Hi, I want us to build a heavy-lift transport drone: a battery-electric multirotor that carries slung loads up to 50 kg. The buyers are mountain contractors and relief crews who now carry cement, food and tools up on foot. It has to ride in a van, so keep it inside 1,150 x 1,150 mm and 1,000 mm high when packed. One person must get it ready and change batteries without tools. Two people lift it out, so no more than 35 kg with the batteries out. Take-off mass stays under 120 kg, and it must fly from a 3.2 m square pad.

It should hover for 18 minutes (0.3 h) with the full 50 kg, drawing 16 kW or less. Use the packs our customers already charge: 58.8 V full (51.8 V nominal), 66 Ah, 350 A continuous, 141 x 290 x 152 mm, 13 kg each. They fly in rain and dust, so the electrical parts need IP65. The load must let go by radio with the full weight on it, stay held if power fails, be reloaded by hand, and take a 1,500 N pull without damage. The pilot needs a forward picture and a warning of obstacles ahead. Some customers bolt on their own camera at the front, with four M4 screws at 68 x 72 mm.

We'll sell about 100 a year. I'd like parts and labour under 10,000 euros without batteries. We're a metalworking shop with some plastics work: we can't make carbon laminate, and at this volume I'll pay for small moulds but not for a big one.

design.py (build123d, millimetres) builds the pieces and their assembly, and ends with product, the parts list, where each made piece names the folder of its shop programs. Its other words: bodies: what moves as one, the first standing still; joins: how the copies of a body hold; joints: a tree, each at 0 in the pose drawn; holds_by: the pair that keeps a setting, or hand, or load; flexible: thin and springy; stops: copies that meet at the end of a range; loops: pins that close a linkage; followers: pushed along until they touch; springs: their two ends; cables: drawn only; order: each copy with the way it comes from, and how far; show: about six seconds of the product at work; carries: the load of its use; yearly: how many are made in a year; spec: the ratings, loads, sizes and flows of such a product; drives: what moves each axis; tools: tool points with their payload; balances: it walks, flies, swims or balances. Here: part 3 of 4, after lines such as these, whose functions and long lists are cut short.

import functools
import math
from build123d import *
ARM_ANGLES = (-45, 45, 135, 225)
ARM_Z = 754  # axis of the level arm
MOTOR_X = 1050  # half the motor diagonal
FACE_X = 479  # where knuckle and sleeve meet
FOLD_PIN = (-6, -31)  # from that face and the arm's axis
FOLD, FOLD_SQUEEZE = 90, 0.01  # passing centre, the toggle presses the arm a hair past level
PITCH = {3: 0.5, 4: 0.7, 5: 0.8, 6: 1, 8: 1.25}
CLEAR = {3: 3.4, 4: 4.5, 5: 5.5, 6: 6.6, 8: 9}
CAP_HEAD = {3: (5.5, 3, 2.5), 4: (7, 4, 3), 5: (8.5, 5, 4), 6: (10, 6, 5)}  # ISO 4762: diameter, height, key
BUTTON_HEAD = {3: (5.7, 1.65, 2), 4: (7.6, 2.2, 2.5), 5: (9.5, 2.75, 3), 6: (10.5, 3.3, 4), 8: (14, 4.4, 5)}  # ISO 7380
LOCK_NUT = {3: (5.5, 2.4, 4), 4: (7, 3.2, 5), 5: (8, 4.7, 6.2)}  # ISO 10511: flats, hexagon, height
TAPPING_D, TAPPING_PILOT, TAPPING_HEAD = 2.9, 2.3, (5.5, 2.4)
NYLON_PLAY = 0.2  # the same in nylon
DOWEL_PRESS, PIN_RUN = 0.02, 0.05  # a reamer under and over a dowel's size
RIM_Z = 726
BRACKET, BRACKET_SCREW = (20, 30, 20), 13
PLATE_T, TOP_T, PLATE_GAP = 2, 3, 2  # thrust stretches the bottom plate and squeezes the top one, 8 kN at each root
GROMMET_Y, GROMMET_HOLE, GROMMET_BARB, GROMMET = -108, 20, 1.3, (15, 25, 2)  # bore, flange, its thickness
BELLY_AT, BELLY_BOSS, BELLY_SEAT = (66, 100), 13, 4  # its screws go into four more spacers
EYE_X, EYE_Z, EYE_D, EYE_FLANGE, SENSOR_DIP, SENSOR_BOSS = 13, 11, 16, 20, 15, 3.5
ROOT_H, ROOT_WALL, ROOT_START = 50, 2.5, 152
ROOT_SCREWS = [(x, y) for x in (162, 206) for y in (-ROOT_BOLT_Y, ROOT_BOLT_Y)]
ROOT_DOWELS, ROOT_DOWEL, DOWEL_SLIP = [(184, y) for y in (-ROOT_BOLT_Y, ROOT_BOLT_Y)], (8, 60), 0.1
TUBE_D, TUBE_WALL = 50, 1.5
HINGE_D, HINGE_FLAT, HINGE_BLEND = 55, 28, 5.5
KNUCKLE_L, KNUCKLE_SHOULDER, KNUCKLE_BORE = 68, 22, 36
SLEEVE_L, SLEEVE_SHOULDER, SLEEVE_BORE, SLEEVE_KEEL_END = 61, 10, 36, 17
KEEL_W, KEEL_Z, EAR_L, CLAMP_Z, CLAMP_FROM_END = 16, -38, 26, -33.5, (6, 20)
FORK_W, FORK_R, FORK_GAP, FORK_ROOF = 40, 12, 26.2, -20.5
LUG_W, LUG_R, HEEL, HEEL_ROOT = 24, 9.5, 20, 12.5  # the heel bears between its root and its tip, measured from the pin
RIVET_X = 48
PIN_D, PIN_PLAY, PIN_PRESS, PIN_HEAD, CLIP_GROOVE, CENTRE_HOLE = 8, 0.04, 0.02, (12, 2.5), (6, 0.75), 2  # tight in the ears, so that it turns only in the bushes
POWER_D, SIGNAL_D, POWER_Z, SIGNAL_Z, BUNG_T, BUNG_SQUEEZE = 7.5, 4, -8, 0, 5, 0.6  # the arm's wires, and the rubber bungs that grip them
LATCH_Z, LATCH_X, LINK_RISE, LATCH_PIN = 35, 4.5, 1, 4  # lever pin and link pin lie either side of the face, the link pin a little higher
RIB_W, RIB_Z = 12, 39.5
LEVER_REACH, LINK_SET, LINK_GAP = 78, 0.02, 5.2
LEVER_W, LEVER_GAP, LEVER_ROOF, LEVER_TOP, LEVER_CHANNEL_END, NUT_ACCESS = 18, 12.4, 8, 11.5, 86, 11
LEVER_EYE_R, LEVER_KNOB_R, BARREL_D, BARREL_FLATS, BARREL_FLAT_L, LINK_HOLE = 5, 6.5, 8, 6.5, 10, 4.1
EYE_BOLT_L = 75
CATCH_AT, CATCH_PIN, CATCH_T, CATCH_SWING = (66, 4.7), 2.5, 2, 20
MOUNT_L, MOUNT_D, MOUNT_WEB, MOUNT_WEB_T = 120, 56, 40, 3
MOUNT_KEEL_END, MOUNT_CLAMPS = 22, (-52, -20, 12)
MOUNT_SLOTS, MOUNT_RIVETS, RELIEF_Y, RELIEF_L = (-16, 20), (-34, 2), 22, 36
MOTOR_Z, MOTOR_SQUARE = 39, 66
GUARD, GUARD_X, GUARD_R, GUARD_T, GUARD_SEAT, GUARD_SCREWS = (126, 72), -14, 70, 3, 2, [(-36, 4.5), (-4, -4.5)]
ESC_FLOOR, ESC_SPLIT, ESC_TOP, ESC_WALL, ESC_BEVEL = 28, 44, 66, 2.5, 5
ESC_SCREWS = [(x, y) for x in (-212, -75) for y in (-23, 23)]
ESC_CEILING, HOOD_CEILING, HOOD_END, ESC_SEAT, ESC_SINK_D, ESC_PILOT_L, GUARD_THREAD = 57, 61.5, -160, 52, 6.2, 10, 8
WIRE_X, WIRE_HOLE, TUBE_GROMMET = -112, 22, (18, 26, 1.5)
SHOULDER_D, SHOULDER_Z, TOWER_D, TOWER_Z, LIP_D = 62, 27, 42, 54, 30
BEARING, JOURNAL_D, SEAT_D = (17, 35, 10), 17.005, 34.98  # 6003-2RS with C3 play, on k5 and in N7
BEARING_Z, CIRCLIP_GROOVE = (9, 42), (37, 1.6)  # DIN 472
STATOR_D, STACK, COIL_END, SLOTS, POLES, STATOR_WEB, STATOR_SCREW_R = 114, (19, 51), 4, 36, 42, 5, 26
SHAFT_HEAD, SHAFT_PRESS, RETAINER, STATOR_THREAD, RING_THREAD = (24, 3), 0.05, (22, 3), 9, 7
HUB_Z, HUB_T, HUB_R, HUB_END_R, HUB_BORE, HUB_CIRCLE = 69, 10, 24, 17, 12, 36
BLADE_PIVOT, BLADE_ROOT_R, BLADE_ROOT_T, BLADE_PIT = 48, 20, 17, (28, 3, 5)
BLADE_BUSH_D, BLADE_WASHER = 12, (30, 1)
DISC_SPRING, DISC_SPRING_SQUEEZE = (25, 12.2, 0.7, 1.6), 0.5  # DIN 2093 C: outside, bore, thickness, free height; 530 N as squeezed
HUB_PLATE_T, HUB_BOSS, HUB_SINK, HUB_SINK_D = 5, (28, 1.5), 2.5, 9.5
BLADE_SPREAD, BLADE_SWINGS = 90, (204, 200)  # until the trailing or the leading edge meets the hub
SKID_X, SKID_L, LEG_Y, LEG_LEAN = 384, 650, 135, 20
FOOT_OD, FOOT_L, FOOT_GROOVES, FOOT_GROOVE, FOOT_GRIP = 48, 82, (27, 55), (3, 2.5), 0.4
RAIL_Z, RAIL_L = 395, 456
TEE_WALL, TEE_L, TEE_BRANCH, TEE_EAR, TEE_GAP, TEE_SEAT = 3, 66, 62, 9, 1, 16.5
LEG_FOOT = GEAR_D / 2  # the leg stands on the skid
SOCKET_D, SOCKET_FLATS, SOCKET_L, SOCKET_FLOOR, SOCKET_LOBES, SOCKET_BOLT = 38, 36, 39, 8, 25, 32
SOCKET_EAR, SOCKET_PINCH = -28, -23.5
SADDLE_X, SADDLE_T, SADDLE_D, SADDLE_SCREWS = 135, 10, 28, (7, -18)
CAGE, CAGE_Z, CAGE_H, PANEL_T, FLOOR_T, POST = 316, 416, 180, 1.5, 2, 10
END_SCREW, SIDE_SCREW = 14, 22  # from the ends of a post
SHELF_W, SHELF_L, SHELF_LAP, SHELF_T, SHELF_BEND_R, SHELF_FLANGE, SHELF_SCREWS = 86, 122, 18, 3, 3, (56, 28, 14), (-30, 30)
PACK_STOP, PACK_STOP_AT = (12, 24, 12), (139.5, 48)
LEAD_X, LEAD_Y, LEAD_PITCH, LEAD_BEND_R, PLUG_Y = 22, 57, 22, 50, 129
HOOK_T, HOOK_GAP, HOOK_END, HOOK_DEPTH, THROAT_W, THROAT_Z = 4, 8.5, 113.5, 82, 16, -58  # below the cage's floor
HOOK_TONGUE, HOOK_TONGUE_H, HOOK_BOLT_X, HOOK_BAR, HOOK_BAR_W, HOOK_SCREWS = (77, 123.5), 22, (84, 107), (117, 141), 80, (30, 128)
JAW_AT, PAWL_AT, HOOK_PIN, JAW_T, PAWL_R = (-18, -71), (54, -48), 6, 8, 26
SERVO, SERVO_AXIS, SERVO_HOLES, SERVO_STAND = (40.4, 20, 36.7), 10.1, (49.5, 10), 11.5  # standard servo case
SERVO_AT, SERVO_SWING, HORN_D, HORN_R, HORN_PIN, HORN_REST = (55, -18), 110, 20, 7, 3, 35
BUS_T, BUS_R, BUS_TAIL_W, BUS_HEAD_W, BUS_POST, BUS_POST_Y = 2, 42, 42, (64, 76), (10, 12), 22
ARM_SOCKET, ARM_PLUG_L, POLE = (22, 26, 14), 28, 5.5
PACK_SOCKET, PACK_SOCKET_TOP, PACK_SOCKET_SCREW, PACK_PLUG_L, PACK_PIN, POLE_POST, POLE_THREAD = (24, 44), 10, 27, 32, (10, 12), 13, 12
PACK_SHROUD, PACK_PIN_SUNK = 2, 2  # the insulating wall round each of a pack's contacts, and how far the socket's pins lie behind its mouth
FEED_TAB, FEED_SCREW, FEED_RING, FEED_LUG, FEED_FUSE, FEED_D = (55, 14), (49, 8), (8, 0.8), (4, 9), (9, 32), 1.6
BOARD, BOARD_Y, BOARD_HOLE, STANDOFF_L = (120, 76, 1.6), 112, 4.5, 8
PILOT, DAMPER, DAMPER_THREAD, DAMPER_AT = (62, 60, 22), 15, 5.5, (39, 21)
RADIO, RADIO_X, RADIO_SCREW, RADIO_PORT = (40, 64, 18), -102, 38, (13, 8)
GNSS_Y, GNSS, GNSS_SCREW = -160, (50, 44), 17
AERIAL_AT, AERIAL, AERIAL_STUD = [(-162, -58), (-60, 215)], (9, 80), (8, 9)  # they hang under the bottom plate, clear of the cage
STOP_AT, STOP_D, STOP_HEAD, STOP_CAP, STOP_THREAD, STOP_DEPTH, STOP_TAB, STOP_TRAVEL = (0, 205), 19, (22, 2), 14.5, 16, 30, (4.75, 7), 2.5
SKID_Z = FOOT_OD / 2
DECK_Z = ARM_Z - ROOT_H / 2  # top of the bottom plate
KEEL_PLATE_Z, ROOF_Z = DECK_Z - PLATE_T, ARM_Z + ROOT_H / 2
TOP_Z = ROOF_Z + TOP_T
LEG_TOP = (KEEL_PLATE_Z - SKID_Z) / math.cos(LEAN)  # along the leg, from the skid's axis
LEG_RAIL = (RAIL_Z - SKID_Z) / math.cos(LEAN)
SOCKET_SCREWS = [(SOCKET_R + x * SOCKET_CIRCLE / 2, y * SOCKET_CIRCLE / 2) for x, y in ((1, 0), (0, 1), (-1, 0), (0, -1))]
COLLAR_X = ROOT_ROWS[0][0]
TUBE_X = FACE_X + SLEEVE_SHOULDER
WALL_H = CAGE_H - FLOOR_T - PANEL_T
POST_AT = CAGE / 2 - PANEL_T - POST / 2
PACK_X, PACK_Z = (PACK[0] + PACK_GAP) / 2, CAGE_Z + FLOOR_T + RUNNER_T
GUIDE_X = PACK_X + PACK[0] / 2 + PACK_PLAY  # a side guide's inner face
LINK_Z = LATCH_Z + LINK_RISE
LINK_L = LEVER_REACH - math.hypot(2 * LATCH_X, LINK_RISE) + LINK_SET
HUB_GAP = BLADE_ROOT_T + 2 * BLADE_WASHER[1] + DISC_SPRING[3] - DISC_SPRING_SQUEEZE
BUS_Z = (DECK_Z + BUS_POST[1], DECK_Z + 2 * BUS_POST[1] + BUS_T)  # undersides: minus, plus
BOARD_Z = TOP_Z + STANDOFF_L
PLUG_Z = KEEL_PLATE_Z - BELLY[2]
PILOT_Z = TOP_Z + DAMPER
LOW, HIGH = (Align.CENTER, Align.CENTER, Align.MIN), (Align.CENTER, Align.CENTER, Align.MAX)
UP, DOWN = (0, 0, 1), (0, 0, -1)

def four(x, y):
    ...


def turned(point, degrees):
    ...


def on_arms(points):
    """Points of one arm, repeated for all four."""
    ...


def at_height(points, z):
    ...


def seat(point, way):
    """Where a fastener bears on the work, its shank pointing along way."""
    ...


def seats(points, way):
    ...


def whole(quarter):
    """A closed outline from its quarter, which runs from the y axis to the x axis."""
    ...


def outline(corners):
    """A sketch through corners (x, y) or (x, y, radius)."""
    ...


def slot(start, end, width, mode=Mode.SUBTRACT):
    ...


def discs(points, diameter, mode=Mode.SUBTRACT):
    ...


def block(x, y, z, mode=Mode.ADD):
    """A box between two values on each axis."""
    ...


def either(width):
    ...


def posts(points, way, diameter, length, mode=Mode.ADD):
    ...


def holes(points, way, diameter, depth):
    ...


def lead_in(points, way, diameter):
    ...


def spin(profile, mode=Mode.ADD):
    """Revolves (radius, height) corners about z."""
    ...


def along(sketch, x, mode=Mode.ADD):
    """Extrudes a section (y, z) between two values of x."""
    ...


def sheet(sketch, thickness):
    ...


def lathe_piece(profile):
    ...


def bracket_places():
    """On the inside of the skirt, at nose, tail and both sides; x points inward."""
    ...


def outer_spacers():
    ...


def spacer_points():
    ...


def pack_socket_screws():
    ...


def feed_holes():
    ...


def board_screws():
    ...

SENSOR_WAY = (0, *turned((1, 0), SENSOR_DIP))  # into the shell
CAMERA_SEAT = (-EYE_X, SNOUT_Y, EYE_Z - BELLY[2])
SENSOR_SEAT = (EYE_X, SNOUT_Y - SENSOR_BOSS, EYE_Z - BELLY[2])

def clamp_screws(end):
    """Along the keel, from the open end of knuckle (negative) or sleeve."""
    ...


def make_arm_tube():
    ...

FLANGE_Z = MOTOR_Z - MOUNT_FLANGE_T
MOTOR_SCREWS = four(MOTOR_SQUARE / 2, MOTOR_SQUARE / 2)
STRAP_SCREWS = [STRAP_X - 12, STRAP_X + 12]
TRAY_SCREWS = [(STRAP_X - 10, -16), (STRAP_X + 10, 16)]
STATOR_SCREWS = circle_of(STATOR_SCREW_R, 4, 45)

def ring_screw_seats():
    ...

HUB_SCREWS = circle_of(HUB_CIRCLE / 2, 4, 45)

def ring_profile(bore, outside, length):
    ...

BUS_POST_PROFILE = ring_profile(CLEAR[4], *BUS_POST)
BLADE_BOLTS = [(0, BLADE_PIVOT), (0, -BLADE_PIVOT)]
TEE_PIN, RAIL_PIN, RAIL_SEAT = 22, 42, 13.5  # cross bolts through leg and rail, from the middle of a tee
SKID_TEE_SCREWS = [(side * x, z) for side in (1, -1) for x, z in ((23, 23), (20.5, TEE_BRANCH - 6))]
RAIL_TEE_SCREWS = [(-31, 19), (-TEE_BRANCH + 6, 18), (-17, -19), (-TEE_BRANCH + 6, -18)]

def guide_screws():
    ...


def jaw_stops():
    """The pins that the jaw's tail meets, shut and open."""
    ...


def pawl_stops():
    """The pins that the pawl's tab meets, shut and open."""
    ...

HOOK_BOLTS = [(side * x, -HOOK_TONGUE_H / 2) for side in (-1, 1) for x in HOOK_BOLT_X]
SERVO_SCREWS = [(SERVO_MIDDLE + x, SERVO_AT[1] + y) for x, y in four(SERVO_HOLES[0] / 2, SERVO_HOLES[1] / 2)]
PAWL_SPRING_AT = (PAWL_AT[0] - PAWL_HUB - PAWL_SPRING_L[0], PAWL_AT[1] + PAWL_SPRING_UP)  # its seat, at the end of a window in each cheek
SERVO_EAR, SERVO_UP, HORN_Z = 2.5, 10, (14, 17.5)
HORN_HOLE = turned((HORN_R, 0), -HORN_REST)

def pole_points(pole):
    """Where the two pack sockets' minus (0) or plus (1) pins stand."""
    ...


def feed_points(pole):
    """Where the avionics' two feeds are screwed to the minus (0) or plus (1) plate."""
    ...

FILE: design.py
def bus_plate(pole):
    flat = [turned((BUS_R, side * 16), 45) for side in (1, -1)]
    with BuildSketch() as plate:
        add(outline(whole([(*corner, 3) for corner in flat])))
        Rectangle(BUS_TAIL_W, pole_points(0)[0][1], align=(Align.CENTER, Align.MIN))
        with Locations((0, pole_points(pole)[0][1] + 10)):
            RectangleRounded(BUS_HEAD_W[pole], 20 + pole * (LEAD_PITCH + 6), 6, align=(Align.CENTER, Align.MAX))
        with Locations((0, feed_points(pole)[0][1])):
            RectangleRounded(2 * FEED_TAB[0], FEED_TAB[1], 4)
        if pole:  # to reach the minus screws
            discs(pole_points(0), POLE_POST)
        discs(pole_points(pole), CLEAR[6])
        discs([(0, -BUS_POST_Y), (0, BUS_POST_Y)] + feed_points(pole), CLEAR[4])
    return sheet(plate.sketch, BUS_T)


def ring_terminal(body):
    """A ring tongue round the origin, and its body along x."""
    wide, thick = FEED_RING
    with BuildPart() as terminal:
        with BuildSketch():
            slot((0, 0), (wide, 0), 3, Mode.ADD)
            Circle(wide / 2)
            Circle(4.3 / 2, mode=Mode.SUBTRACT)
        extrude(amount=thick)
        posts([(wide, 0, thick / 2)], (1, 0, 0), *body)
    return terminal.part


def make_feed_lug():
    return ring_terminal(FEED_LUG)


def make_feed_fuse():
    return ring_terminal(FEED_FUSE)


def make_minus_bus():
    return bus_plate(0)


def make_plus_bus():
    return bus_plate(1)


def make_bus_post():
    return lathe_piece(BUS_POST_PROFILE)


def make_arm_socket():
    """Its two tabs are soldered between the bus plates."""
    long, wide, high = ARM_SOCKET
    with BuildPart() as socket:
        with BuildSketch(Plane.YZ.offset(1)):
            RectangleRounded(wide, high, 4)
        extrude(amount=long)
        for side in (1, -1):
            block((-12, 1), (side * 2, side * 9), (side * BUS_POST[1] / 2, side * (BUS_POST[1] / 2 - 3)))
        holes([(long + 1, -POLE, 0)], (-1, 0, 0), 7, 12)
        holes([(long + 1, POLE, 0)], (-1, 0, 0), 8, 12)  # unequal pins key the plug
    return socket.part


def make_arm_plug():
    with BuildPart() as plug:
        with BuildSketch(Plane.YZ):
            RectangleRounded(*ARM_SOCKET[1:], 4)
        extrude(amount=ARM_PLUG_L)
        posts([(0, -POLE, 0)], (-1, 0, 0), 7, 11)
        posts([(0, POLE, 0)], (-1, 0, 0), 8, 11)
    return plug.part


def make_pack_socket():
    """Its mouth is flush with the belly, so that the whole plug and its latch stand free. Each pin stands in a well of its own."""
    wide, long = PACK_SOCKET
    with BuildPart() as socket:
        with BuildSketch(Plane.XY.offset(PACK_SOCKET_TOP)):
            RectangleRounded(wide, long, 2)
        extrude(amount=PLUG_Z - DECK_Z - PACK_SOCKET_TOP)
        with BuildSketch():
            RectangleRounded(wide, 2 * PACK_SOCKET_SCREW + 8, 3)
            discs([(0, -PACK_SOCKET_SCREW), (0, PACK_SOCKET_SCREW)], 3)
        extrude(amount=6)
        for pole, z in enumerate(BUS_Z):
            y = (pole - 0.5) * LEAD_PITCH
            posts([(0, y, PACK_SOCKET_TOP)], UP, POLE_POST, z - DECK_Z - PACK_SOCKET_TOP)
            holes([(0, y, z - DECK_Z)], DOWN, 6, POLE_THREAD)
            pin, well = PACK_PIN[0] + 2 * pole, PACK_PIN[1] + 1
            holes([(0, y, PLUG_Z - DECK_Z)], UP, pin + 2 * PACK_SHROUD + NYLON_PLAY, well)
            lead_in([(0, y, PLUG_Z - DECK_Z)], UP, pin + 2 * PACK_SHROUD + NYLON_PLAY)
            posts([(0, y, PLUG_Z - DECK_Z + well)], DOWN, pin, well - PACK_PIN_SUNK)
    return socket.part


def make_pack_plug():
    """It is always live, so its contacts are female and lie inside insulating shrouds."""
    with BuildPart() as plug:
        with BuildSketch():
            RectangleRounded(*PACK_SOCKET, 2)
        extrude(amount=-PACK_PLUG_L)
        for pole in (0, 1):
            contact, pin = [(0, (pole - 0.5) * LEAD_PITCH, 0)], PACK_PIN[0] + 2 * pole
            posts(contact, UP, pin + 2 * PACK_SHROUD, PACK_PIN[1])
            holes(contact, UP, pin, PACK_PIN[1])
    return plug.part


def make_power_board():
    with BuildSketch() as board:
        RectangleRounded(*BOARD[:2], 3)
        discs(board_screws(), 3.2)
    return sheet(board.sketch, BOARD[2])


def make_flight_controller():
    with BuildPart() as pilot:
        with BuildSketch():
            RectangleRounded(2 * DAMPER_AT[0] + 16, PILOT[1], 6)
            discs(four(*DAMPER_AT), CLEAR[4])
        extrude(amount=3)
        with BuildSketch():
            RectangleRounded(*PILOT[:2], 4)
        extrude(amount=PILOT[2])
        chamfer(pilot.edges().group_by(Axis.Z)[-1], 2)
    return pilot.part


def radio_screws():
    return [(RADIO_X, y) for y in (-RADIO_SCREW, RADIO_SCREW)]


def make_radio():
    with BuildPart() as radio:
        Box(*RADIO, align=LOW)
        with Locations(*[(x, 0, RADIO[2]) for x in range(-15, 16, 6)]):
            Box(3, RADIO[1], 3, align=HIGH, mode=Mode.SUBTRACT)
        with BuildSketch():
            SlotCenterToCenter(2 * RADIO_SCREW, 12, rotation=90)
            discs([(0, -RADIO_SCREW), (0, RADIO_SCREW)], 3)
        extrude(amount=5)
        for side in (1, -1):  # aerial sockets
            posts([(side * RADIO_PORT[0], side * RADIO[1] / 2, RADIO[2] / 2)], (0, side, 0), 6, RADIO_PORT[1])
    return radio.part


def make_aerial():
    (wide, long), (stud, stud_l) = AERIAL, AERIAL_STUD
    return lathe_piece([(0, -stud_l), (stud / 2, -stud_l), (stud / 2, 0), (wide / 2 + 2, 0), (wide / 2 + 2, 6), (wide / 2, 12), (wide / 2, long, 3), (0, long)])


def make_stop_switch():
    (head, high), (pitch, tab) = STOP_HEAD, STOP_TAB
    well, floor = STOP_CAP / 2 + 0.1, high - 2.6 - STOP_TRAVEL
    with BuildPart() as switch:
        spin([(0, floor), (well, floor), (well, high), (head / 2 - 0.8, high), (head / 2, high - 0.8), (head / 2, 0), (STOP_D / 2, 0), (STOP_D / 2, -STOP_THREAD), (STOP_D / 2 - 1, -STOP_THREAD),
              (STOP_D / 2 - 1, -STOP_DEPTH), (0, -STOP_DEPTH)])
        with Locations(*[(x, 0, -STOP_DEPTH) for x in (-pitch, 0, pitch)]):
            Box(0.5, 2.8, tab, align=HIGH)
    return switch.part


def make_stop_button():
    foot, top = STOP_HEAD[1] - 2.5, STOP_HEAD[1] + 0.3
    return lathe_piece([(0, foot), (STOP_CAP / 2, foot), (STOP_CAP / 2, top, 0.25), (0, top)])


def gnss_screws():
    return [(x, GNSS_Y) for x in (-GNSS_SCREW, GNSS_SCREW)]


def make_satellite_receiver():
    wide, high = GNSS
    with BuildPart() as receiver:
        spin([(0, 0), (22, 0), (22, 5), (5, 5), (5, high - 14), (wide / 2, high - 14), (wide / 2, high, 6), (0, high)])
        holes([(x, 0, 0) for x, _ in gnss_screws()], UP, 3, 5)
    return receiver.part


EYE_L = 24


def make_camera():
    return lathe_piece([(0, -EYE_L), (EYE_D / 2, -EYE_L), (EYE_D / 2, 0), (10, 0), (10, 2), (6, 2), (6, 8, 2), (0, 8)])


def make_range_sensor():
    return lathe_piece([(0, -EYE_L), (EYE_D / 2, -EYE_L), (EYE_D / 2, 0), (10, 0), (10, 3, 1), (0, 3)])


# ================================================================ standard parts
def threaded(head, size, length, key, socket_depth):
    top = max(corner[1] for corner in head)
    with BuildPart() as screw:
        spin([(0, -length), (0.38 * size, -length), (size / 2, 0.12 * size - length), (size / 2, 0), *head, (0, top)])
        with BuildSketch(Plane.XY.offset(top)):
            RegularPolygon(key / 2, 6, major_radius=False)
        extrude(amount=-socket_depth, mode=Mode.SUBTRACT)
    return screw.part


@functools.cache
def make_cap_screw(size, length):
    wide, high, key = CAP_HEAD[size]
    return threaded([(wide / 2, 0), (wide / 2, 0.9 * high), (0.45 * wide, high)], size, length, key, 0.55 * high)


@functools.cache
def make_button_screw(size, length):
    wide, high, key = BUTTON_HEAD[size]
    return threaded([(wide / 2, 0), (wide / 2, 0.15 * high), (0.42 * wide, 0.6 * high), (0.24 * wide, high)], size, length, key, 0.6 * high)


@functools.cache
def make_tapping_screw(length):
    (wide, high), radius = TAPPING_HEAD, TAPPING_D / 2
    with BuildPart() as screw:
        spin([(0, -length), (0.3, -length), (radius, 2.3 - length), (radius, 0), (wide / 2, 0), (wide / 2, 1.4), (1.8, high), (0, high)])
        with Locations((0, 0, high)), PolarLocations(0, 2, 0, 180):
            Box(3, 0.7, 1.3, align=HIGH, mode=Mode.SUBTRACT)
    return screw.part


def make_thumb_screw():
    with BuildPart() as screw:
        spin([(0, -8), (1.2, -8), (1.5, -7.7), (1.5, 0), (3, 0), (3, 5), (6, 5), (6, 7.5), (0, 7.5)])
        with Locations((0, 0, 6.25)), PolarLocations(6, 17):
            Box(0.6, 0.6, 2.5, rotation=(0, 0, 45), mode=Mode.SUBTRACT)
    return screw.part


def hexagon(size, flats, height, collar=0):
    with BuildPart() as nut:
        with BuildSketch():
            RegularPolygon(flats / 2, 6, major_radius=False)
        extrude(amount=height)
        if collar:
            Cylinder(0.47 * flats, collar, align=LOW)
        holes([(0, 0, 0)], UP, size, max(height, collar))
    return nut.part


@functools.cache
def make_lock_nut(size):
    return hexagon(size, *LOCK_NUT[size])


def make_standoff():
    return hexagon(3, 5.5, STANDOFF_L)


@functools.cache
def make_dowel(diameter, length):
    radius, edge = diameter / 2, diameter / 10
    return lathe_piece([(0, 0), (radius - edge, 0), (radius, edge), (radius, length - edge), (radius - edge, length), (0, length)])


def make_blind_rivet(grip):
    return lathe_piece([(0, -grip - 5.5), (1.8, -grip - 5.5), (2.2, -grip - 4), (2.9, -grip - 1.6), (2, -grip), (2, 0), (4.2, 0), (4.2, 0.6), (2.7, 1.4), (1.2, 1.7), (1.2, 0.5), (0, 0.5)])


def make_e_clip():
    with BuildSketch() as clip:
        Circle(6)
        Circle(CLIP_GROOVE[0] / 2, mode=Mode.SUBTRACT)
        add(outline([(0, 2.6), (0, -2.6), (3, -2.6), (7, -4), (7, 4), (3, 2.6)]), mode=Mode.SUBTRACT)
    return sheet(clip.sketch, 0.7)


def make_circlip():
    with BuildSketch() as clip:
        Circle(CIRCLIP_GROOVE[0] / 2)
        with Locations((0.7, 0)):
            Circle(15.8, mode=Mode.SUBTRACT)
        discs([(14.4, 5.4), (14.4, -5.4)], 5, Mode.ADD)
        discs([(14.4, 5.4), (14.4, -5.4)], 2.5)
        Rectangle(20, 6, align=(Align.MIN, Align.CENTER), mode=Mode.SUBTRACT)
    return sheet(clip.sketch, 1.5)


def make_eye_bolt():
    """After DIN 444 B; its eye lies on the origin, about y."""
    with BuildPart() as bolt:
        posts([(0, -2.5, 0)], (0, 1, 0), 8, 5)
        posts([(0, 0, 0)], (1, 0, 0), 4, EYE_BOLT_L)
        holes([(0, -2.5, 0)], (0, 1, 0), LATCH_PIN + PIN_RUN, 5)
    return bolt.part


def make_bearing_inner():
    return lathe_piece(ring_profile(BEARING[0], 22.8, BEARING[2]))


def make_bearing_outer():
    bore, outside, wide = 22.9 / 2, BEARING[1] / 2, BEARING[2]
    return lathe_piece([(bore, 0.3), (14.6, 0.3), (14.6, 0), (outside, 0, 0.3), (outside, wide, 0.3), (14.6, wide), (14.6, wide - 0.3), (bore, wide - 0.3)])


def make_blade_washer():
    return lathe_piece(ring_profile(BLADE_BUSH_D + 0.2, *BLADE_WASHER))


def make_disc_spring():
    """Drawn free; the hub plate presses it."""
    outside, bore, thick, high = DISC_SPRING
    return lathe_piece([(outside / 2, 0), (outside / 2, thick), (bore / 2, high), (bore / 2, high - thick)])


def make_insert():
    return lathe_piece([(2, -6), (2.5, -6), (2.5, 0), (2, 0)])


def make_grommet(panel):
    """Its coned end is pushed through the panel."""
    neck, bore, flange, lip = GROMMET_HOLE / 2, GROMMET[0] / 2, GROMMET[1] / 2, GROMMET[2]
    return lathe_piece([(bore, lip), (flange, lip, 0.8), (flange, 0), (neck, 0), (neck, -panel), (neck + GROMMET_BARB, -panel), (neck - 0.5, -panel - lip), (bore, -panel - lip)])


def make_tube_grommet():
    """As it sits, bent to the arm's tube, whose axis is x."""
    bore, flange, lip = TUBE_GROMMET
    with BuildSketch() as section:
        Circle(TUBE_D / 2 + lip)
        Circle(TUBE_D / 2 - TUBE_WALL - lip, mode=Mode.SUBTRACT)
    with BuildPart() as grommet:
        along(section.sketch, either(2 * flange))
        Cylinder(flange / 2, TUBE_D, align=LOW, mode=Mode.INTERSECT)
        add(Pos(TUBE_X - MOTOR_X - WIRE_X, 0, 0) * make_arm_tube(), mode=Mode.SUBTRACT)
        holes([(0, 0, 0)], UP, bore, TUBE_D)
    return grommet.part


def make_damper():
    return lathe_piece([(0, DAMPER_THREAD), (2, DAMPER_THREAD), (2, 0), (DAMPER / 2, 0), (DAMPER / 2, DAMPER), (2, DAMPER), (2, DAMPER - DAMPER_THREAD), (0, DAMPER - DAMPER_THREAD)])


# ================================================================ where the copies stand
def toggle_pose(fold):
    """Angles of lever and link, up from the root's axis, with the arm folded down by so many degrees."""
    x, z = turned((LATCH_X - FOLD_PIN[0], LINK_Z - FOLD_PIN[1]), -fold)
    dx, dz = x + FOLD_PIN[0] + LATCH_X, z + FOLD_PIN[1] - LATCH_Z
    span = math.hypot(dx, dz)
    lever = math.degrees(math.atan2(dz, dx) + math.acos((LEVER_REACH**2 + span**2 - LINK_L**2) / (2 * LEVER_REACH * span)))
    knob = turned((LEVER_REACH, 0), lever)
    return lever, math.degrees(math.atan2(knob[1] - dz, knob[0] - dx))


def each(frames, *places):
    return [frame * place for frame in frames for place in places]


def nuts(points, way):
    """Nuts stand on the face that the screw leaves."""
    return seats(points, -Vector(way))


HERE, IN_Y, OUT_Y = Location(), (0, -1, 0), (0, 1, 0)
LEVER_ANGLE, LINK_ANGLE = toggle_pose(FOLD)
LEVER_HOME = -math.degrees(math.asin((LATCH_Z - math.sqrt(TUBE_D**2 - LEVER_GAP**2) / 2 - LEVER_KNOB_R) / LEVER_REACH))  # the knob's cheeks lie on the tube
LEVER_LIFT = round(max(toggle_pose(fold)[0] for fold in range(FOLD)) - LEVER_ANGLE, 1)  # the rising arm lifts it so far
ROOTS = [Pos(0, 0, ARM_Z) * Rot(0, 0, angle) for angle in ARM_ANGLES]
KNUCKLES = each(ROOTS, Pos(FACE_X, 0, 0))
PIVOTS = each(KNUCKLES, Pos(FOLD_PIN[0], 0, FOLD_PIN[1]))
SLEEVES = each(PIVOTS, Rot(0, FOLD, 0) * Pos(-FOLD_PIN[0], 0, -FOLD_PIN[1]))
LEVERS = each(KNUCKLES, Pos(-LATCH_X, 0, LATCH_Z) * Rot(0, -LEVER_ANGLE, 0))
LINKS = each(SLEEVES, Pos(LATCH_X, 0, LINK_Z) * Rot(0, -LINK_ANGLE - FOLD, 0))
CATCHES = each(LEVERS, Pos(CATCH_AT[0], LEVER_GAP / 2 - 0.05, CATCH_AT[1]) * Plane.XZ.location)
MOUNTS = each(SLEEVES, Pos(MOTOR_X - FACE_X, 0, 0))
MOTORS = each(MOUNTS, Pos(0, 0, MOTOR_Z))
BLADES = each(MOTORS, *[Pos(x, y, HUB_Z + HUB_T + BLADE_WASHER[1]) * Rot(0, 0, 180) for x, y in BLADE_BOLTS])
SIDES = [Rot(0, 0, 0), Rot(0, 0, 180)]

LEG_FEET = [side * Pos(SKID_X, y * turn, SKID_Z) * Rot(0, -LEG_LEAN, 0) for y in (-LEG_Y, LEG_Y) for side, turn in zip(SIDES, (1, -1))]  # the front pair first
RAIL_TEES = each(LEG_FEET, Pos(0, 0, LEG_RAIL) * Rot(0, LEG_LEAN, 0))
SOCKETS = each(LEG_FEET, Pos(0, 0, LEG_TOP))
SKIDS = [Pos(x, -SKID_L / 2, SKID_Z) * Rot(0, -lean, 0) * Rot(-90, 0, 0) * Rot(0, 0, 90) for x, lean in ((SKID_X, LEG_LEAN), (-SKID_X, -LEG_LEAN))]
SKID_TEES = each(LEG_FEET, Rot(0, 0, -90))
SADDLES = [Plane((x, y, RAIL_Z), x_dir=(0, y, 0), z_dir=(y, 0, 0)).location for y in (-LEG_Y, LEG_Y) for x in (-SADDLE_X, SADDLE_X)]
FLOOR_TOP, WALL_MIDDLE, LID_Z = CAGE_Z + FLOOR_T, CAGE_Z + FLOOR_T + WALL_H / 2, CAGE_Z + CAGE_H
HOOK = Pos(0, 0, CAGE_Z) * Plane.YZ.location
HOOK_HALF = HOOK_GAP / 2 + HOOK_T
SERVO_PLACE = HOOK * Pos(*SERVO_AT, HOOK_HALF + SERVO_STAND + SERVO_EAR) * Rot(180, 0, 0)
BUS_WAYS = [Pos(0, 0, BUS_Z[1] - BUS_POST[1] / 2) * Rot(0, 0, angle) * Pos(BUS_R, 0, 0) for angle in ARM_ANGLES]
BELLY_PLACE, STOP_PLACE = Pos(0, 0, KEEL_PLATE_Z), seat((*STOP_AT, KEEL_PLATE_Z), UP)
DOORS = each(SIDES, Pos(0, PANEL_T - CAGE / 2, WALL_MIDDLE) * Plane.XZ.location)
BUS_POSTS = [(0, -BUS_POST_Y), (0, BUS_POST_Y)]
BOARD_POSTS = [(x, BOARD_Y + y) for x, y in board_screws()]
FEED_LUGS, FEED_FUSES = ([Pos(x, y, z + BUS_T) * Rot(0, 0, 0 if x > 0 else 180) for x, y in feed_points(pole)] for pole, z in enumerate(BUS_Z))


def side_rivets(x, radius):
    return [seat((x, radius, 0), IN_Y), seat((x, -radius, 0), OUT_Y)]


def ear_screws(points):
    return seats([(x, TEE_EAR / 2, z) for x, z in points], IN_Y)


def ear_nuts(points):
    return nuts([(x, -TEE_EAR / 2, z) for x, z in points], IN_Y)


def keel_screws(places):
    return seats([(x, KEEL_W / 2, CLAMP_Z) for x in places], IN_Y)


PLACES = {
    # landing gear
    "Rail": [Pos(-RAIL_L / 2, y, RAIL_Z) * Rot(0, 90, 0) for y in (-LEG_Y, LEG_Y)],
    "Saddle": SADDLES,
    "Rail tee half": RAIL_TEES,
    "Rail tee cap": RAIL_TEES,
    "Rail tee screw": each(RAIL_TEES, *ear_screws(RAIL_TEE_SCREWS)),
    "Rail tee clamp nut": each(RAIL_TEES, *ear_nuts(RAIL_TEE_SCREWS)),
    "Rail tee bolt": each(LEG_FEET, seat((0, TEE_SEAT, LEG_RAIL + TEE_PIN), IN_Y)),
    "Rail tee nut": each(LEG_FEET, *nuts([(0, -TEE_SEAT, LEG_RAIL + TEE_PIN)], IN_Y)),
    "Rail bolt": each(RAIL_TEES, seat((-RAIL_PIN, RAIL_SEAT, 0), IN_Y)),
    "Rail nut": each(RAIL_TEES, *nuts([(-RAIL_PIN, -RAIL_SEAT, 0)], IN_Y)),
    "Leg": each(LEG_FEET, Pos(0, 0, LEG_FOOT)),
    "Leg socket": SOCKETS,
    "Leg screw": each(SOCKETS, seat((SOCKET_PINCH, KEEL_W / 2, -SOCKET_BOLT), IN_Y)),
    "Leg bolt": each(SOCKETS, seat((0, SOCKET_FLATS / 2, -SOCKET_BOLT), IN_Y)),
    "Leg nut": each(SOCKETS, *nuts([(0, -SOCKET_FLATS / 2, -SOCKET_BOLT)], IN_Y)),
    "Skid tee half": each(SKID_TEES, *SIDES),
    "Skid tee screw": each(SKID_TEES, *ear_screws(SKID_TEE_SCREWS)),
    "Skid tee nut": each(SKID_TEES, *ear_nuts(SKID_TEE_SCREWS)),
    "Skid": SKIDS,
    "Skid bolt": each(SKID_TEES, seat((0, TEE_SEAT, 0), IN_Y)),
    "Skid nut": each(SKID_TEES, *nuts([(0, -TEE_SEAT, 0)], IN_Y)),
    "Foot": [seat((x, y, SKID_Z), (0, y, 0)) for x, y in four(-SKID_X, SKID_L / 2)],
    # hook
    "Hook cheek": each([HOOK], Pos(0, 0, -HOOK_HALF), Pos(0, 0, HOOK_GAP / 2)),
    "Hook block": [Pos(0, 0, CAGE_Z) * Rot(0, 0, angle) for angle in (-90, 90)],
    "Hook bolt": each([HOOK], *seats(at_height(HOOK_BOLTS, HOOK_HALF), DOWN)),
    "Hook nut": each([HOOK], *nuts(at_height(HOOK_BOLTS, -HOOK_HALF), DOWN)),
    "Hook pin": each([HOOK], Pos(*JAW_AT, -8), Pos(*PAWL_AT, -8)),
    "Jaw stop": [HOOK * Pos(*point, -8) for point in jaw_stops()],
    "Pawl stop": [HOOK * Pos(*point, -8) for point in pawl_stops()],
    "Hook jaw": [HOOK * Pos(*JAW_AT)],
    "Hook pawl": [HOOK * Pos(*PAWL_AT)],
    "Pawl spring": [HOOK * Pos(*PAWL_SPRING_AT) * Rot(0, 90, 0)],
    "Pawl screw": [SERVO_PLACE * Pos(*HORN_HOLE, HORN_Z[1])],
    "Servo bracket": [HOOK * Pos(0, 0, HOOK_HALF)],
    "Servo case": [SERVO_PLACE],
    "Servo output": [SERVO_PLACE],
    "Servo screw": each([HOOK], *seats(at_height(SERVO_SCREWS, HOOK_HALF + SERVO_STAND + SERVO_EAR), DOWN)),
    # cage
    "Cage floor": [Pos(0, 0, CAGE_Z)],
    "Floor screw": seats(at_height(four(SADDLE_X, LEG_Y + SADDLE_SCREWS[0]) + four(*HOOK_SCREWS), FLOOR_TOP), DOWN),
    "Saddle screw": seats(at_height(four(SADDLE_X, LEG_Y + SADDLE_SCREWS[1]), FLOOR_TOP), DOWN),
    "Cage post": [Pos(x, y, WALL_MIDDLE) for x, y in four(POST_AT, POST_AT)],
    "Post screw": seats(at_height(four(POST_AT, POST_AT), CAGE_Z), UP),
    "Side panel": [Pos(x, 0, WALL_MIDDLE) * Plane.YZ.location for x in (-CAGE / 2, CAGE / 2 - PANEL_T)],
    "Side screw": [seat((x, y, WALL_MIDDLE + z), (-x, 0, 0)) for x in either(CAGE) for y, z in four(POST_AT, WALL_H / 2 - SIDE_SCREW)],
    "End panel": DOORS,
    "Front screw": [seat((x, -CAGE / 2, WALL_MIDDLE + z), OUT_Y) for x, z in four(POST_AT, WALL_H / 2 - END_SCREW)],
    "Door screw": [seat((x, CAGE / 2, WALL_MIDDLE + z), IN_Y) for x, z in four(POST_AT, WALL_H / 2 - END_SCREW)],
    "Cage lid": [Pos(0, 0, LID_Z - PANEL_T)],
    "Edge trim": [Pos(0, 0, LID_Z - PANEL_T)],
    "Lid screw": seats(at_height(four(POST_AT, POST_AT), LID_Z), DOWN),
    "Camera shelf": [Pos(0, -CAGE / 2, LID_Z)],
    "Shelf screw": seats([(x, SHELF_LAP / 2 - CAGE / 2, LID_Z + SHELF_T) for x in SHELF_SCREWS], DOWN),
    "Shelf nut": nuts([(x, SHELF_LAP / 2 - CAGE / 2, LID_Z - PANEL_T) for x in SHELF_SCREWS], DOWN),
    "Pack guide": each(SIDES, Pos(GUIDE_X, 0, FLOOR_TOP)),
    "Pack divider": [Pos(0, 0, FLOOR_TOP)],
    "Guide screw": seats(at_height(guide_screws(), CAGE_Z), UP),
    "Pack stop": each(DOORS, *[Pos(x, y, -PACK_STOP[2]) for x, y in four(*PACK_STOP_AT)]),
    "Battery pack": [Pos(x, 0, PACK_Z) for x in (-PACK_X, PACK_X)],
    # centre frame
    "Bottom plate": [Pos(0, 0, KEEL_PLATE_Z)],
    "Arm root": each(ROOTS, Pos(COLLAR_X, 0, 0)),
    "Lower root screw": seats(at_height(on_arms(ROOT_SCREWS), KEEL_PLATE_Z), UP),
    "Root dowel": [Pos(x, y, (KEEL_PLATE_Z + TOP_Z - ROOT_DOWEL[1]) / 2) for x, y in on_arms(ROOT_DOWELS)],
    "Root bung": each(ROOTS, Plane.YZ.offset(ROOT_START + 1).location),
    "Socket screw": seats(at_height(on_arms(SOCKET_SCREWS), DECK_Z + ROOT_WALL), DOWN),
    "Spacer": [Pos(x, y, DECK_Z) for x, y in spacer_points()],
    "Lower spacer screw": seats(at_height(outer_spacers(), KEEL_PLATE_Z), UP),
    "Top plate": [Pos(0, 0, ROOF_Z)],
    "Upper root screw": seats(at_height(on_arms(ROOT_SCREWS), TOP_Z), DOWN),
    "Upper spacer screw": seats(at_height(spacer_points(), TOP_Z), DOWN),
    "Grommet": [Pos(0, GROMMET_Y, DECK_Z)],
    "Top grommet": [Pos(x, y, TOP_Z) for x, y in feed_holes()],
    "Belly shell": [BELLY_PLACE],
    "Belly screw": seats(at_height(four(*BELLY_AT), KEEL_PLATE_Z - BELLY_SEAT), UP),
    "Canopy": [Pos(0, 0, RIM_Z)],
    "Canopy bracket": bracket_places(),
    "Canopy insert": each(bracket_places(), seat((BRACKET_SCREW, 0, 0), UP)),
    "Canopy screw": each(bracket_places(), seat((BRACKET_SCREW, 0, -PLATE_T), UP)),
    # electrics
    "Pack socket": [Pos(x, PLUG_Y, DECK_Z) for x in (-LEAD_X, LEAD_X)],
    "Pack socket screw": seats(at_height(pack_socket_screws(), KEEL_PLATE_Z), UP),
    "Pack plug": [Pos(x, PLUG_Y, PLUG_Z) for x in (-LEAD_X, LEAD_X)],
    "Bus post": [Pos(x, y, z - BUS_POST[1]) for z in BUS_Z for x, y in BUS_POSTS],
    "Minus bus": [Pos(0, 0, BUS_Z[0])],
    "Plus bus": [Pos(0, 0, BUS_Z[1])],
    "Pole screw": [place for pole, z in enumerate(BUS_Z) for place in seats(at_height(pole_points(pole), z + BUS_T), DOWN)],
    "Bus screw": seats(at_height(BUS_POSTS, KEEL_PLATE_Z), UP),
    "Bus nut": nuts(at_height(BUS_POSTS, BUS_Z[1] + BUS_T), UP),
    "Feed lug": FEED_LUGS,
    "Feed fuse": FEED_FUSES,
    "Feed screw": each(FEED_LUGS + FEED_FUSES, Pos(0, 0, FEED_RING[1])),
    "Feed nut": each(FEED_LUGS + FEED_FUSES, *nuts([(0, 0, -BUS_T)], DOWN)),
    "Arm socket": BUS_WAYS,
    "Arm plug": each(BUS_WAYS, Pos(ARM_SOCKET[0] + 1, 0, 0)),
    "Standoff": [Pos(x, y, TOP_Z) for x, y in BOARD_POSTS],
    "Standoff screw": seats(at_height(BOARD_POSTS, ROOF_Z), UP),
    "Power board": [Pos(0, BOARD_Y, BOARD_Z)],
    "Board screw": seats(at_height(BOARD_POSTS, BOARD_Z + BOARD[2]), DOWN),
    "Damper": [Pos(x, y, TOP_Z) for x, y in four(*DAMPER_AT)],
    "Damper screw": seats(at_height(four(*DAMPER_AT), ROOF_Z), UP),
    "Flight controller": [Pos(0, 0, PILOT_Z)],
    "Controller screw": seats(at_height(four(*DAMPER_AT), PILOT_Z + 3), DOWN),
    "Radio": [Pos(RADIO_X, 0, TOP_Z)],
    "Satellite receiver": [Pos(0, GNSS_Y, TOP_Z)],
    "Avionics screw": seats(at_height(radio_screws() + gnss_screws(), ROOF_Z), UP),
    "Aerial": seats(at_height(AERIAL_AT, KEEL_PLATE_Z), UP),
    "Aerial nut": nuts(at_height(AERIAL_AT, DECK_Z), UP),
    "Stop switch": [STOP_PLACE],
    "Stop button": [STOP_PLACE],
    "Stop nut": nuts([(*STOP_AT, DECK_Z)], UP),
    "Camera": [BELLY_PLACE * seat(CAMERA_SEAT, OUT_Y)],
    "Range sensor": [BELLY_PLACE * seat(SENSOR_SEAT, SENSOR_WAY)],
    # fold joints and latches
    "Hinge knuckle": KNUCKLES,
    "Knuckle screw": each(KNUCKLES, *keel_screws(clamp_screws(-KNUCKLE_L))),
    "Knuckle rivet": each(KNUCKLES, *side_rivets(-RIVET_X, HINGE_D / 2)),
    "Fold pin": each(PIVOTS, seat((0, FORK_W / 2, 0), IN_Y)),
    "Fold clip": each(PIVOTS, seat((0, -FORK_W / 2 - 0.12, 0), OUT_Y)),
    "Fold bush": each(PIVOTS, seat((0, LUG_W / 2, 0), IN_Y), seat((0, -LUG_W / 2, 0), OUT_Y)),
    "Hinge sleeve": SLEEVES,
    "Sleeve bung": each(SLEEVES, Plane.YZ.offset(SLEEVE_SHOULDER - BUNG_T - 0.5).location),
    "Sleeve screw": each(SLEEVES, *keel_screws(clamp_screws(SLEEVE_L))),
    "Sleeve rivet": each(SLEEVES, *side_rivets(RIVET_X, HINGE_D / 2)),
    "Latch lever": LEVERS,
    "Lever pin": each(LEVERS, seat((0, -LEVER_W / 2, 0), IN_Y)),
    "Latch barrel": each(LINKS, Pos(LINK_L, 0, 0) * Rot(90, 0, 0)),
    "Latch link": LINKS,
    "Link pin": each(LINKS, seat((0, -RIB_W / 2, 0), IN_Y)),
    "Inner link nut": each(LINKS, *nuts([(LINK_L - BARREL_FLATS / 2, 0, 0)], (-1, 0, 0))),
    "Outer link nut": each(LINKS, *nuts([(LINK_L + BARREL_FLATS / 2, 0, 0)], (1, 0, 0))),
    "Latch catch": CATCHES,
    "Catch spring": CATCHES,
    "Catch pin": each(LEVERS, seat((CATCH_AT[0], -LEVER_W / 2, CATCH_AT[1]), IN_Y)),
    # arms and drive units
    "Arm tube": each(SLEEVES, Pos(SLEEVE_SHOULDER, 0, 0)),
    "Motor mount": MOUNTS,
    "Mount screw": each(MOUNTS, *keel_screws(MOUNT_CLAMPS)),
    "Mount rivet": each(MOUNTS, *[place for x in MOUNT_RIVETS for place in side_rivets(x, MOUNT_D / 2)]),
    "Motor guard": each(MOUNTS, Pos(0, 0, KEEL_Z)),
    "Guard screw": each(MOUNTS, *seats(at_height(GUARD_SCREWS, KEEL_Z - GUARD_SEAT), UP)),
    "Lamp": each(MOUNTS, Pos(MOUNT_L / 2, 0, 0) * Rot(0, 90, 0)),
    "ESC clamp": MOUNTS,
    "Clamp screw": each(MOUNTS, *keel_screws(STRAP_SCREWS)),
    "Tube grommet": each(MOUNTS, Pos(WIRE_X, 0, 0)),
    "ESC tray": MOUNTS,
    "Tray screw": each(MOUNTS, *seats(at_height(TRAY_SCREWS, ESC_FLOOR + ESC_WALL), DOWN)),
    "ESC cover": MOUNTS,
    "ESC board": MOUNTS,
    "Cover screw": each(MOUNTS, *seats(at_height(ESC_SCREWS, ESC_SEAT), DOWN)),
    "Phase plug": MOUNTS,
    "Motor base": MOTORS,
    "Motor screw": each(MOUNTS, *seats(at_height(MOTOR_SCREWS, FLANGE_Z), UP)),
    "Stator": MOTORS,
    "Stator screw": each(MOTORS, *seats(at_height(STATOR_SCREWS, SHOULDER_Z + STATOR_WEB), DOWN)),
    "Bearing outer ring": each(MOTORS, *[Pos(0, 0, z) for z in BEARING_Z]),
    "Bearing inner ring": each(MOTORS, *[Pos(0, 0, z) for z in BEARING_Z]),
    "Bearing spacer": each(MOTORS, Pos(0, 0, BEARING_Z[0] + BEARING[2])),
    "Bearing circlip": each(MOTORS, Pos(0, 0, BEARING_Z[0] - 1.5)),
    "Motor bell": MOTORS,
    "Magnet ring": MOTORS,
    "Ring screw": each(MOTORS, *[seat(point, way) for point, way in ring_screw_seats()]),
    "Motor shaft": MOTORS,
    "Retainer": each(MOTORS, Pos(0, 0, BEARING_Z[0] - RETAINER[1])),
    "Retainer screw": each(MOTORS, seat((0, 0, BEARING_Z[0] - RETAINER[1]), UP)),
    # propellers: the first and the third turn anticlockwise
    "Hub": each(MOTORS, Pos(0, 0, HUB_Z)),
    "Hub plate": each(MOTORS, Pos(0, 0, HUB_Z + HUB_T + HUB_GAP)),
    "Hub screw": each(MOTORS, *seats(at_height(HUB_SCREWS, HUB_Z + HUB_T + HUB_GAP + HUB_PLATE_T - HUB_SINK), DOWN)),
    "Blade bush": each(BLADES, Pos(0, 0, -BLADE_WASHER[1])),
    "Lower blade washer": each(BLADES, Pos(0, 0, -BLADE_WASHER[1])),
    "Upper blade washer": each(BLADES, Pos(0, 0, BLADE_ROOT_T)),
    "Blade spring": each(BLADES, Pos(0, 0, BLADE_ROOT_T + BLADE_WASHER[1])),
    "Blade bolt": each(BLADES, Pos(0, 0, HUB_GAP - BLADE_WASHER[1] + HUB_PLATE_T + HUB_BOSS[1])),
    "Anticlockwise blade": BLADES[0:2] + BLADES[4:6],
    "Clockwise blade": BLADES[2:4] + BLADES[6:8],
}


# ================================================================ materials, copies and steps
A7, A6, A5, NYLON, FILLED_NYLON = "aluminium 7075-T6", "aluminium 6061-T6", "aluminium 5052-H32", "PA12", "PA6-GF30"
STAINLESS, SHEET_STAINLESS, HARD_STAINLESS = "stainless steel 303", "stainless steel 304", "stainless steel 420"
TOUGH_STEEL, SPRING_WIRE, RUBBER = "alloy steel 42CrMo4", "stainless spring steel 301", "rubber EPDM"
CARBON, ANODISED, GUNMETAL, BLACK_NYLON, BRIGHT = "#383838 anodised", "#2c2c2e anodised", "#707074 anodised", "#303030 plastic", "stainless steel"
SERVO_NAME = "waterproof digital servo, standard case 40 x 20, with aluminium disc, 5 V, 3.2 N m"
STOP_NAME = "latching stop button, red, 19 mm barrel with nut, 5 A, IP65"
MOTOR_NAME = "frameless outrunner motor 126 x 32, 36 slots, 42 poles, 55 rpm/V, 21 N m, 35 N m peak"
PACK_GRAMS = 13000
ARMS = range(len(ARM_ANGLES))
ALONG, BACK = (1, 0, 0), (-1, 0, 0)


def made(folder, material, finish):
    return {"folder": folder, "material": material, "finish": finish}


def standard(name):
    return {"bought": name}


def black(name):
    return {"bought": name, "finish": "blackened steel"}


def rivet(length, grams):
    return {**unit(f"blind rivet ISO 15977 4 x {length}", "aluminium", "black paint", grams), "set": True}


def dowel(diameter, length):
    return unit(f"hardened dowel pin {diameter} m6 x {length}, stainless C1, ISO 8734", "hardened stainless steel, 50 HRC", BRIGHT, round(0.0061 * diameter**2 * length, 1))


def grommet(hole, bore, panel):
    return {**unit(f"push-in rubber grommet for a {hole} mm hole, {hole} x {bore}, {panel} mm panel", "rubber", "black rubber", 2), "flexible": True}


def thread(size, start, end, male=False, pitch=None):
    return {"male": male, "d": size, "pitch": pitch or PITCH[size], "from": list(start), "to": list(end)}


def unit(name, material, finish, grams, *threads):
    return {"bought": name, "material": material, "finish": finish, "grams": grams, **({"threads": list(threads)} if threads else {})}


PACK_SOCKET_THREADS = [thread(3, (0, y, 0), (0, y, 6)) for y in (-PACK_SOCKET_SCREW, PACK_SOCKET_SCREW)] + [
    thread(6, (0, y, z - DECK_Z), (0, y, z - DECK_Z - POLE_THREAD)) for y, z in zip(either(LEAD_PITCH), BUS_Z)]


def point_of(place, point=(0, 0, 0)):
    return [round(v, 4) for v in (place * Pos(*point)).position]


def way_of(place, way):
    return [round(v, 6) + 0.0 for v in ((place * Pos(*way)).position - place.position).normalized()]


def share(name, part=0, parts=1):
    """The numbers of a piece's copies, or of an equal share of them."""
    count = len(PLACES[name])
    return range(part * count // parts, (part + 1) * count // parts)


def copies(name, part=0, parts=1):
    return [f"{name}-{k + 1}" for k in share(name, part, parts)]


def on_arm(arm, *names):
    return [copy for name in names for copy in copies(name, arm, len(ARMS))]


def pairs(first, second, how):
    """Joins each copy of a piece to its share of another's copies."""
    count = max(len(PLACES[first]), len(PLACES[second]))
    return [[f"{first}-{k * len(PLACES[first]) // count + 1}", f"{second}-{k * len(PLACES[second]) // count + 1}", how] for k in range(count)]


def put(name, travel=30, way=UP, part=0, parts=1):
    """Steps that bring copies in along a direction of their own; a screw or nut comes along its axis."""
    steps = {}
    for k in share(name, part, parts):
        steps.setdefault(tuple(way_of(PLACES[name][k], way)), []).append(f"{name}-{k + 1}")
    return [{"put": names, "from": list(direction), "travel": travel} for direction, names in steps.items()]


def sideways(name, travel, rise):
    """Fasteners that come from above or below to beside their holes, then in along their axes."""
    return [{"put": step["put"], "path": [[travel * v for v in step["from"]], [0, 0, rise]]} for step in put(name)]


def first(copy):
    return [{"put": [copy]}]


def group(name, steps, way, travel):
    return [{"group": name, "steps": steps}, {"put": [f"@{name}"], "from": list(way), "travel": travel}]


def blade_hand(arm):
    return "Clockwise blade" if arm % 2 else "Anticlockwise blade"


def blades_of(arm):
    return copies(blade_hand(arm), arm // 2, 2)


def arm_steps(arm):
    """One arm with its drive unit, built on the bench, then pinned to its root."""
    def fit(name, travel=30, way=UP, part=0, parts=1):
        return put(name, travel, way, arm * parts + part, len(ARMS) * parts)

    def bearing(k):
        return [{"put": [on_arm(arm, ring)[k] for ring in ("Bearing outer ring", "Bearing inner ring")], "from": way_of(MOTORS[arm], DOWN), "travel": TOWER_Z}]

    n, up, out = arm + 1, way_of(MOUNTS[arm], UP), way_of(MOUNTS[arm], ALONG)
    rotor = first(f"Motor bell-{n}") + fit("Motor shaft", 66) + fit("Magnet ring", 20, DOWN) + fit("Ring screw", 10)
    motor = (first(f"Motor base-{n}") + bearing(1) + fit("Stator", 56) + fit("Stator screw") + group(f"rotor {n}", rotor, up, 56)
             + fit("Bearing spacer", 46, DOWN) + bearing(0) + fit("Bearing circlip", 12, DOWN) + fit("Retainer", 12, DOWN) + fit("Retainer screw", 20) + fit("Phase plug", 20, BACK)
             + fit("Motor mount", 20, DOWN) + fit("Motor screw", 20))
    cover = first(f"ESC cover-{n}") + fit("ESC board", 25, DOWN)
    controller = fit("ESC clamp", 250, ALONG) + fit("Tube grommet", 15) + fit("ESC tray", 20) + fit("Tray screw", 25) + group(f"cover {n}", cover, up, 15) + fit("Cover screw", 35)
    limb = (first(f"Hinge sleeve-{n}") + fit("Fold bush", 12) + fit("Arm tube", 60, ALONG) + fit("Sleeve screw", 20) + fit("Sleeve rivet", 12)
            + controller + group(f"motor {n}", motor, out, 130) + fit("Clamp screw", 20) + fit("Mount screw", 20) + fit("Mount rivet", 12)
            + fit("Motor guard", 15, DOWN) + fit("Guard screw", 15) + fit("Lamp", 15) + fit("Sleeve bung", 30, DOWN))
    link = first(f"Latch link-{n}") + fit("Inner link nut", 20, DOWN)
    latch = (first(f"Latch lever-{n}") + fit("Latch catch", 25, IN_Y) + fit("Catch spring", 25, IN_Y) + fit("Catch pin", 20, DOWN) + fit("Latch barrel", 20)
             + group(f"link {n}", link, way_of(LINKS[arm], BACK), 20) + fit("Outer link nut", 15))
    return (group(f"arm {n}", limb, DOWN, 40) + fit("Fold pin", 50) + fit("Fold clip", 12, BACK)
            + group(f"latch {n}", latch, UP, 30) + fit("Lever pin", 20, DOWN) + fit("Link pin", 20, DOWN))


def propeller_steps(arm):
    def fit(name, travel=30):
        return put(name, travel, UP, arm, len(ARMS))

    steps = (first(f"Hub-{arm + 1}") + fit("Blade bush") + fit("Lower blade washer") + put(blade_hand(arm), 40, UP, arm // 2, 2) + fit("Upper blade washer", 10)
             + fit("Blade spring", 10) + fit("Hub plate", 10) + fit("Blade bolt", 40))
    return group(f"propeller {arm + 1}", steps, way_of(MOTORS[arm], UP), 30) + fit("Hub screw", 45)


def end_wall(k):
    return group(f"end wall {k + 1}", first(f"End panel-{k + 1}") + put("Pack stop", 10, DOWN, k, 2), way_of(DOORS[k], UP), 30)


def order():
    servo = [{"put": ["Servo case-1", "Servo output-1"]}] + put("Pawl screw", 10)
    hook = (first("Hook cheek-1") + put("Hook pin", 20) + put("Jaw stop", 20) + put("Pawl stop", 20) + [{"put": copies("Hook block"), "from": list(ALONG), "travel": 60}]
            + put("Hook jaw", 20) + put("Hook pawl", 20) + put("Pawl spring", 20, BACK) + put("Hook cheek", 20, UP, 1, 2) + put("Hook bolt") + put("Hook nut", 10)
            + put("Servo bracket", 20) + group("servo", servo, ALONG, 30) + put("Servo screw"))
    steps = first("Cage floor-1") + put("Pack guide", 10) + put("Pack divider", 10) + put("Guide screw", 12) + put("Cage post", 10) + put("Post screw", 12) + group("hook", hook, DOWN, 20)
    for k in (0, 1):
        saddles = [{"put": [saddle], "from": list(way), "travel": RAIL_L / 2 - SADDLE_X + SADDLE_T} for saddle, way in zip(copies("Saddle", k, 2), (BACK, ALONG))]
        steps += group(f"rail {k + 1}", first(f"Rail-{k + 1}") + saddles, DOWN, 30)
    steps += (put("Floor screw", 15) + put("Saddle screw", 35) + put("Side panel", 10, DOWN, 0, 2) + put("Side panel", 10, UP, 1, 2) + put("Side screw", 12)
              + end_wall(0) + put("Front screw", 12) + put("Cage lid", 10) + put("Lid screw", 12) + put("Edge trim", CAGE / 2, OUT_Y)
              + put("Rail tee cap", 20, IN_Y) + put("Leg", 20, OUT_Y) + put("Rail tee half", 20, OUT_Y) + put("Rail tee bolt", 45) + put("Rail tee nut", 10) + put("Rail bolt", 40) + put("Rail nut", 10)
              + sideways("Rail tee screw", 35, -RAIL_Z) + sideways("Rail tee clamp nut", 15, -RAIL_Z)
              + put("Leg socket", 40) + put("Leg bolt", 50) + put("Leg nut", 10) + sideways("Leg screw", 35, 60) + put("Skid", 20, ALONG) + put("Skid tee half", 20, OUT_Y) + put("Skid tee screw", 25) + put("Skid tee nut", 8)
              + put("Skid bolt", 45) + put("Skid nut", 10) + put("Foot", FOOT_L + 5, DOWN) + put("Camera shelf", 40) + put("Shelf screw", 12) + put("Shelf nut", 8))
    bus = (first("Minus bus-1") + put("Arm socket", 15) + put("Plus bus", 15)
           + [{"put": [post], "from": list(way), "travel": 140} for post, way in zip(copies("Bus post", 1, 2), (IN_Y, OUT_Y))]
           + put("Feed lug", 5) + put("Feed fuse", 5) + put("Feed screw", 20) + put("Feed nut", 8))
    belly = first("Belly shell-1") + put("Camera") + put("Range sensor")
    roots = [step for arm in ARMS for step in group(f"root {arm + 1}", first(f"Arm root-{arm + 1}") + put("Root dowel", 65, UP, arm, len(ARMS)), UP, 10)]
    deck = (first("Bottom plate-1") + put("Grommet", 10) + roots + put("Lower root screw", 15) + put("Spacer", 10) + put("Lower spacer screw", 15)
            + put("Aerial", 15) + put("Aerial nut", 12) + [{"put": ["Stop switch-1", "Stop button-1"], "from": list(DOWN), "travel": 45}] + put("Stop nut", 45)
            + put("Pack socket") + put("Pack socket screw", 12) + put("Bus post", 15, UP, 0, 2) + group("bus", bus, UP, 40) + put("Pole screw", 40)
            + put("Bus screw", 40) + put("Bus nut", 10) + group("belly", belly, DOWN, 25) + put("Belly screw", 40))
    steps += (group("deck", deck, UP, 60) + put("Socket screw", 70) + put("Hinge knuckle", 55, ALONG) + put("Knuckle screw", 20) + put("Knuckle rivet", 14)
              + [step for arm in ARMS for step in arm_steps(arm)] + put("Root bung", 12, DOWN) + put("Arm plug", 15, ALONG))
    avionics = (first("Top plate-1") + put("Top grommet", 10) + put("Standoff", 10) + put("Standoff screw", 10) + put("Power board", 10) + put("Board screw", 10) + put("Damper", 10)
                + put("Damper screw", 10) + put("Flight controller", 10) + put("Controller screw", 10) + put("Radio", 10) + put("Satellite receiver", 10) + put("Avionics screw", 10))
    canopy = first("Canopy-1")
    for k, place in enumerate(PLACES["Canopy bracket"]):
        canopy += group(f"bracket {k + 1}", first(f"Canopy bracket-{k + 1}") + put("Canopy insert", 10, UP, k, 4), way_of(place, ALONG), 10)
    return (steps + group("avionics", avionics, UP, 20) + put("Upper root screw", 15) + put("Upper spacer screw", 15) + group("canopy", canopy, UP, 130) + put("Canopy screw", 12)
            + [step for arm in ARMS for step in propeller_steps(arm)] + put("Battery pack", CAGE, OUT_Y)
            + [{"put": copies("Pack plug"), "path": [[0, 0, -PACK_PIN[1] - 2], [0, CAGE / 2, 0]]}] + end_wall(1) + put("Door screw", 12))


# ================================================================ joints
def bodies(arm):
    n = arm + 1
    return {
        f"arm {n}": on_arm(arm, "Hinge sleeve", "Sleeve bung", "Fold bush", "Sleeve screw", "Sleeve rivet", "Link pin", "Arm tube", "Motor mount", "Mount screw", "Mount rivet", "Motor guard", "Guard screw", "Lamp",
                           "ESC clamp", "Clamp screw", "Tube grommet", "ESC tray", "Tray screw", "ESC cover", "ESC board", "Cover screw", "Motor base", "Motor screw", "Stator", "Stator screw",
                           "Phase plug", "Bearing outer ring", "Bearing circlip"),
        f"lever {n}": on_arm(arm, "Latch lever", "Catch pin", "Catch spring"),
        f"catch {n}": on_arm(arm, "Latch catch"),
        f"link {n}": on_arm(arm, "Latch link", "Latch barrel", "Inner link nut", "Outer link nut"),
        f"rotor {n}": on_arm(arm, "Motor bell", "Magnet ring", "Ring screw", "Motor shaft", "Bearing inner ring", "Bearing spacer", "Retainer", "Retainer screw", "Hub", "Hub plate", "Hub screw",
                             "Blade bush", "Lower blade washer", "Upper blade washer", "Blade spring", "Blade bolt"),
        **{f"blade {n}{letter}": [blade] for letter, blade in zip("ab", blades_of(arm))},
    }


def hinge(name, on, moves, place, axis, **more):
    return {"name": name, "type": "hinge", "on": on, "moves": moves, "at": point_of(place), "axis": way_of(place, axis), **more}


def flying(arm):
    return {f"fold {arm + 1}": FOLD, f"blade {arm + 1}a": BLADE_SPREAD, f"blade {arm + 1}b": BLADE_SPREAD}


def joints(arm):
    n = arm + 1
    return [
        # Level, the arm is held by the toggle, and the toggle by its catch under the sleeve's beak; hanging, the arm rests on its heel
        hinge(f"fold {n}", "frame", f"arm {n}", PIVOTS[arm], IN_Y, range=[0, FOLD + FOLD_SQUEEZE], holds_by=[f"Latch catch-{n}", f"Hinge sleeve-{n}"]),
        hinge(f"lever {n}", "frame", f"lever {n}", LEVERS[arm], IN_Y, range=[0, LEVER_LIFT], holds_by="hand"),  # it falls back until the hand has pressed it past centre
        hinge(f"link {n}", f"arm {n}", f"link {n}", LINKS[arm], IN_Y),
        hinge(f"catch {n}", f"lever {n}", f"catch {n}", CATCHES[arm], UP, range=[0, CATCH_SWING]),
        hinge(f"rotor {n}", f"arm {n}", f"rotor {n}", MOTORS[arm], DOWN if arm % 2 else UP, after=flying(arm)),
        # The disc spring squeezes each blade between its washers: 2 N m of friction against 0.6 N m of weight.
        *[hinge(f"blade {n}{letter}", f"rotor {n}", f"blade {n}{letter}", BLADES[2 * arm + k], way, range=[0, BLADE_SWINGS[(arm + k) % 2]], after={f"fold {n}": FOLD},
                holds_by=[on_arm(arm, "Upper blade washer")[k], blades_of(arm)[k]]) for k, (letter, way) in enumerate(zip("ab", (DOWN, UP)))],
    ]


# ================================================================ cables
def run(body, place, *stations):
    return [[body, point_of(place, point), way_of(place, way)] for point, way in stations]


def cable(diameter, colour, *runs):
    return {"d": diameter, "finish": f"{colour} rubber", "through": [station for part in runs for station in part]}


FEED_Z, PILOT_PORT_Z = BOARD_Z + BOARD[2], PILOT_Z + PILOT[2] / 2
WIRE_SLACK_X, WIRE_SLACK = 290, 8
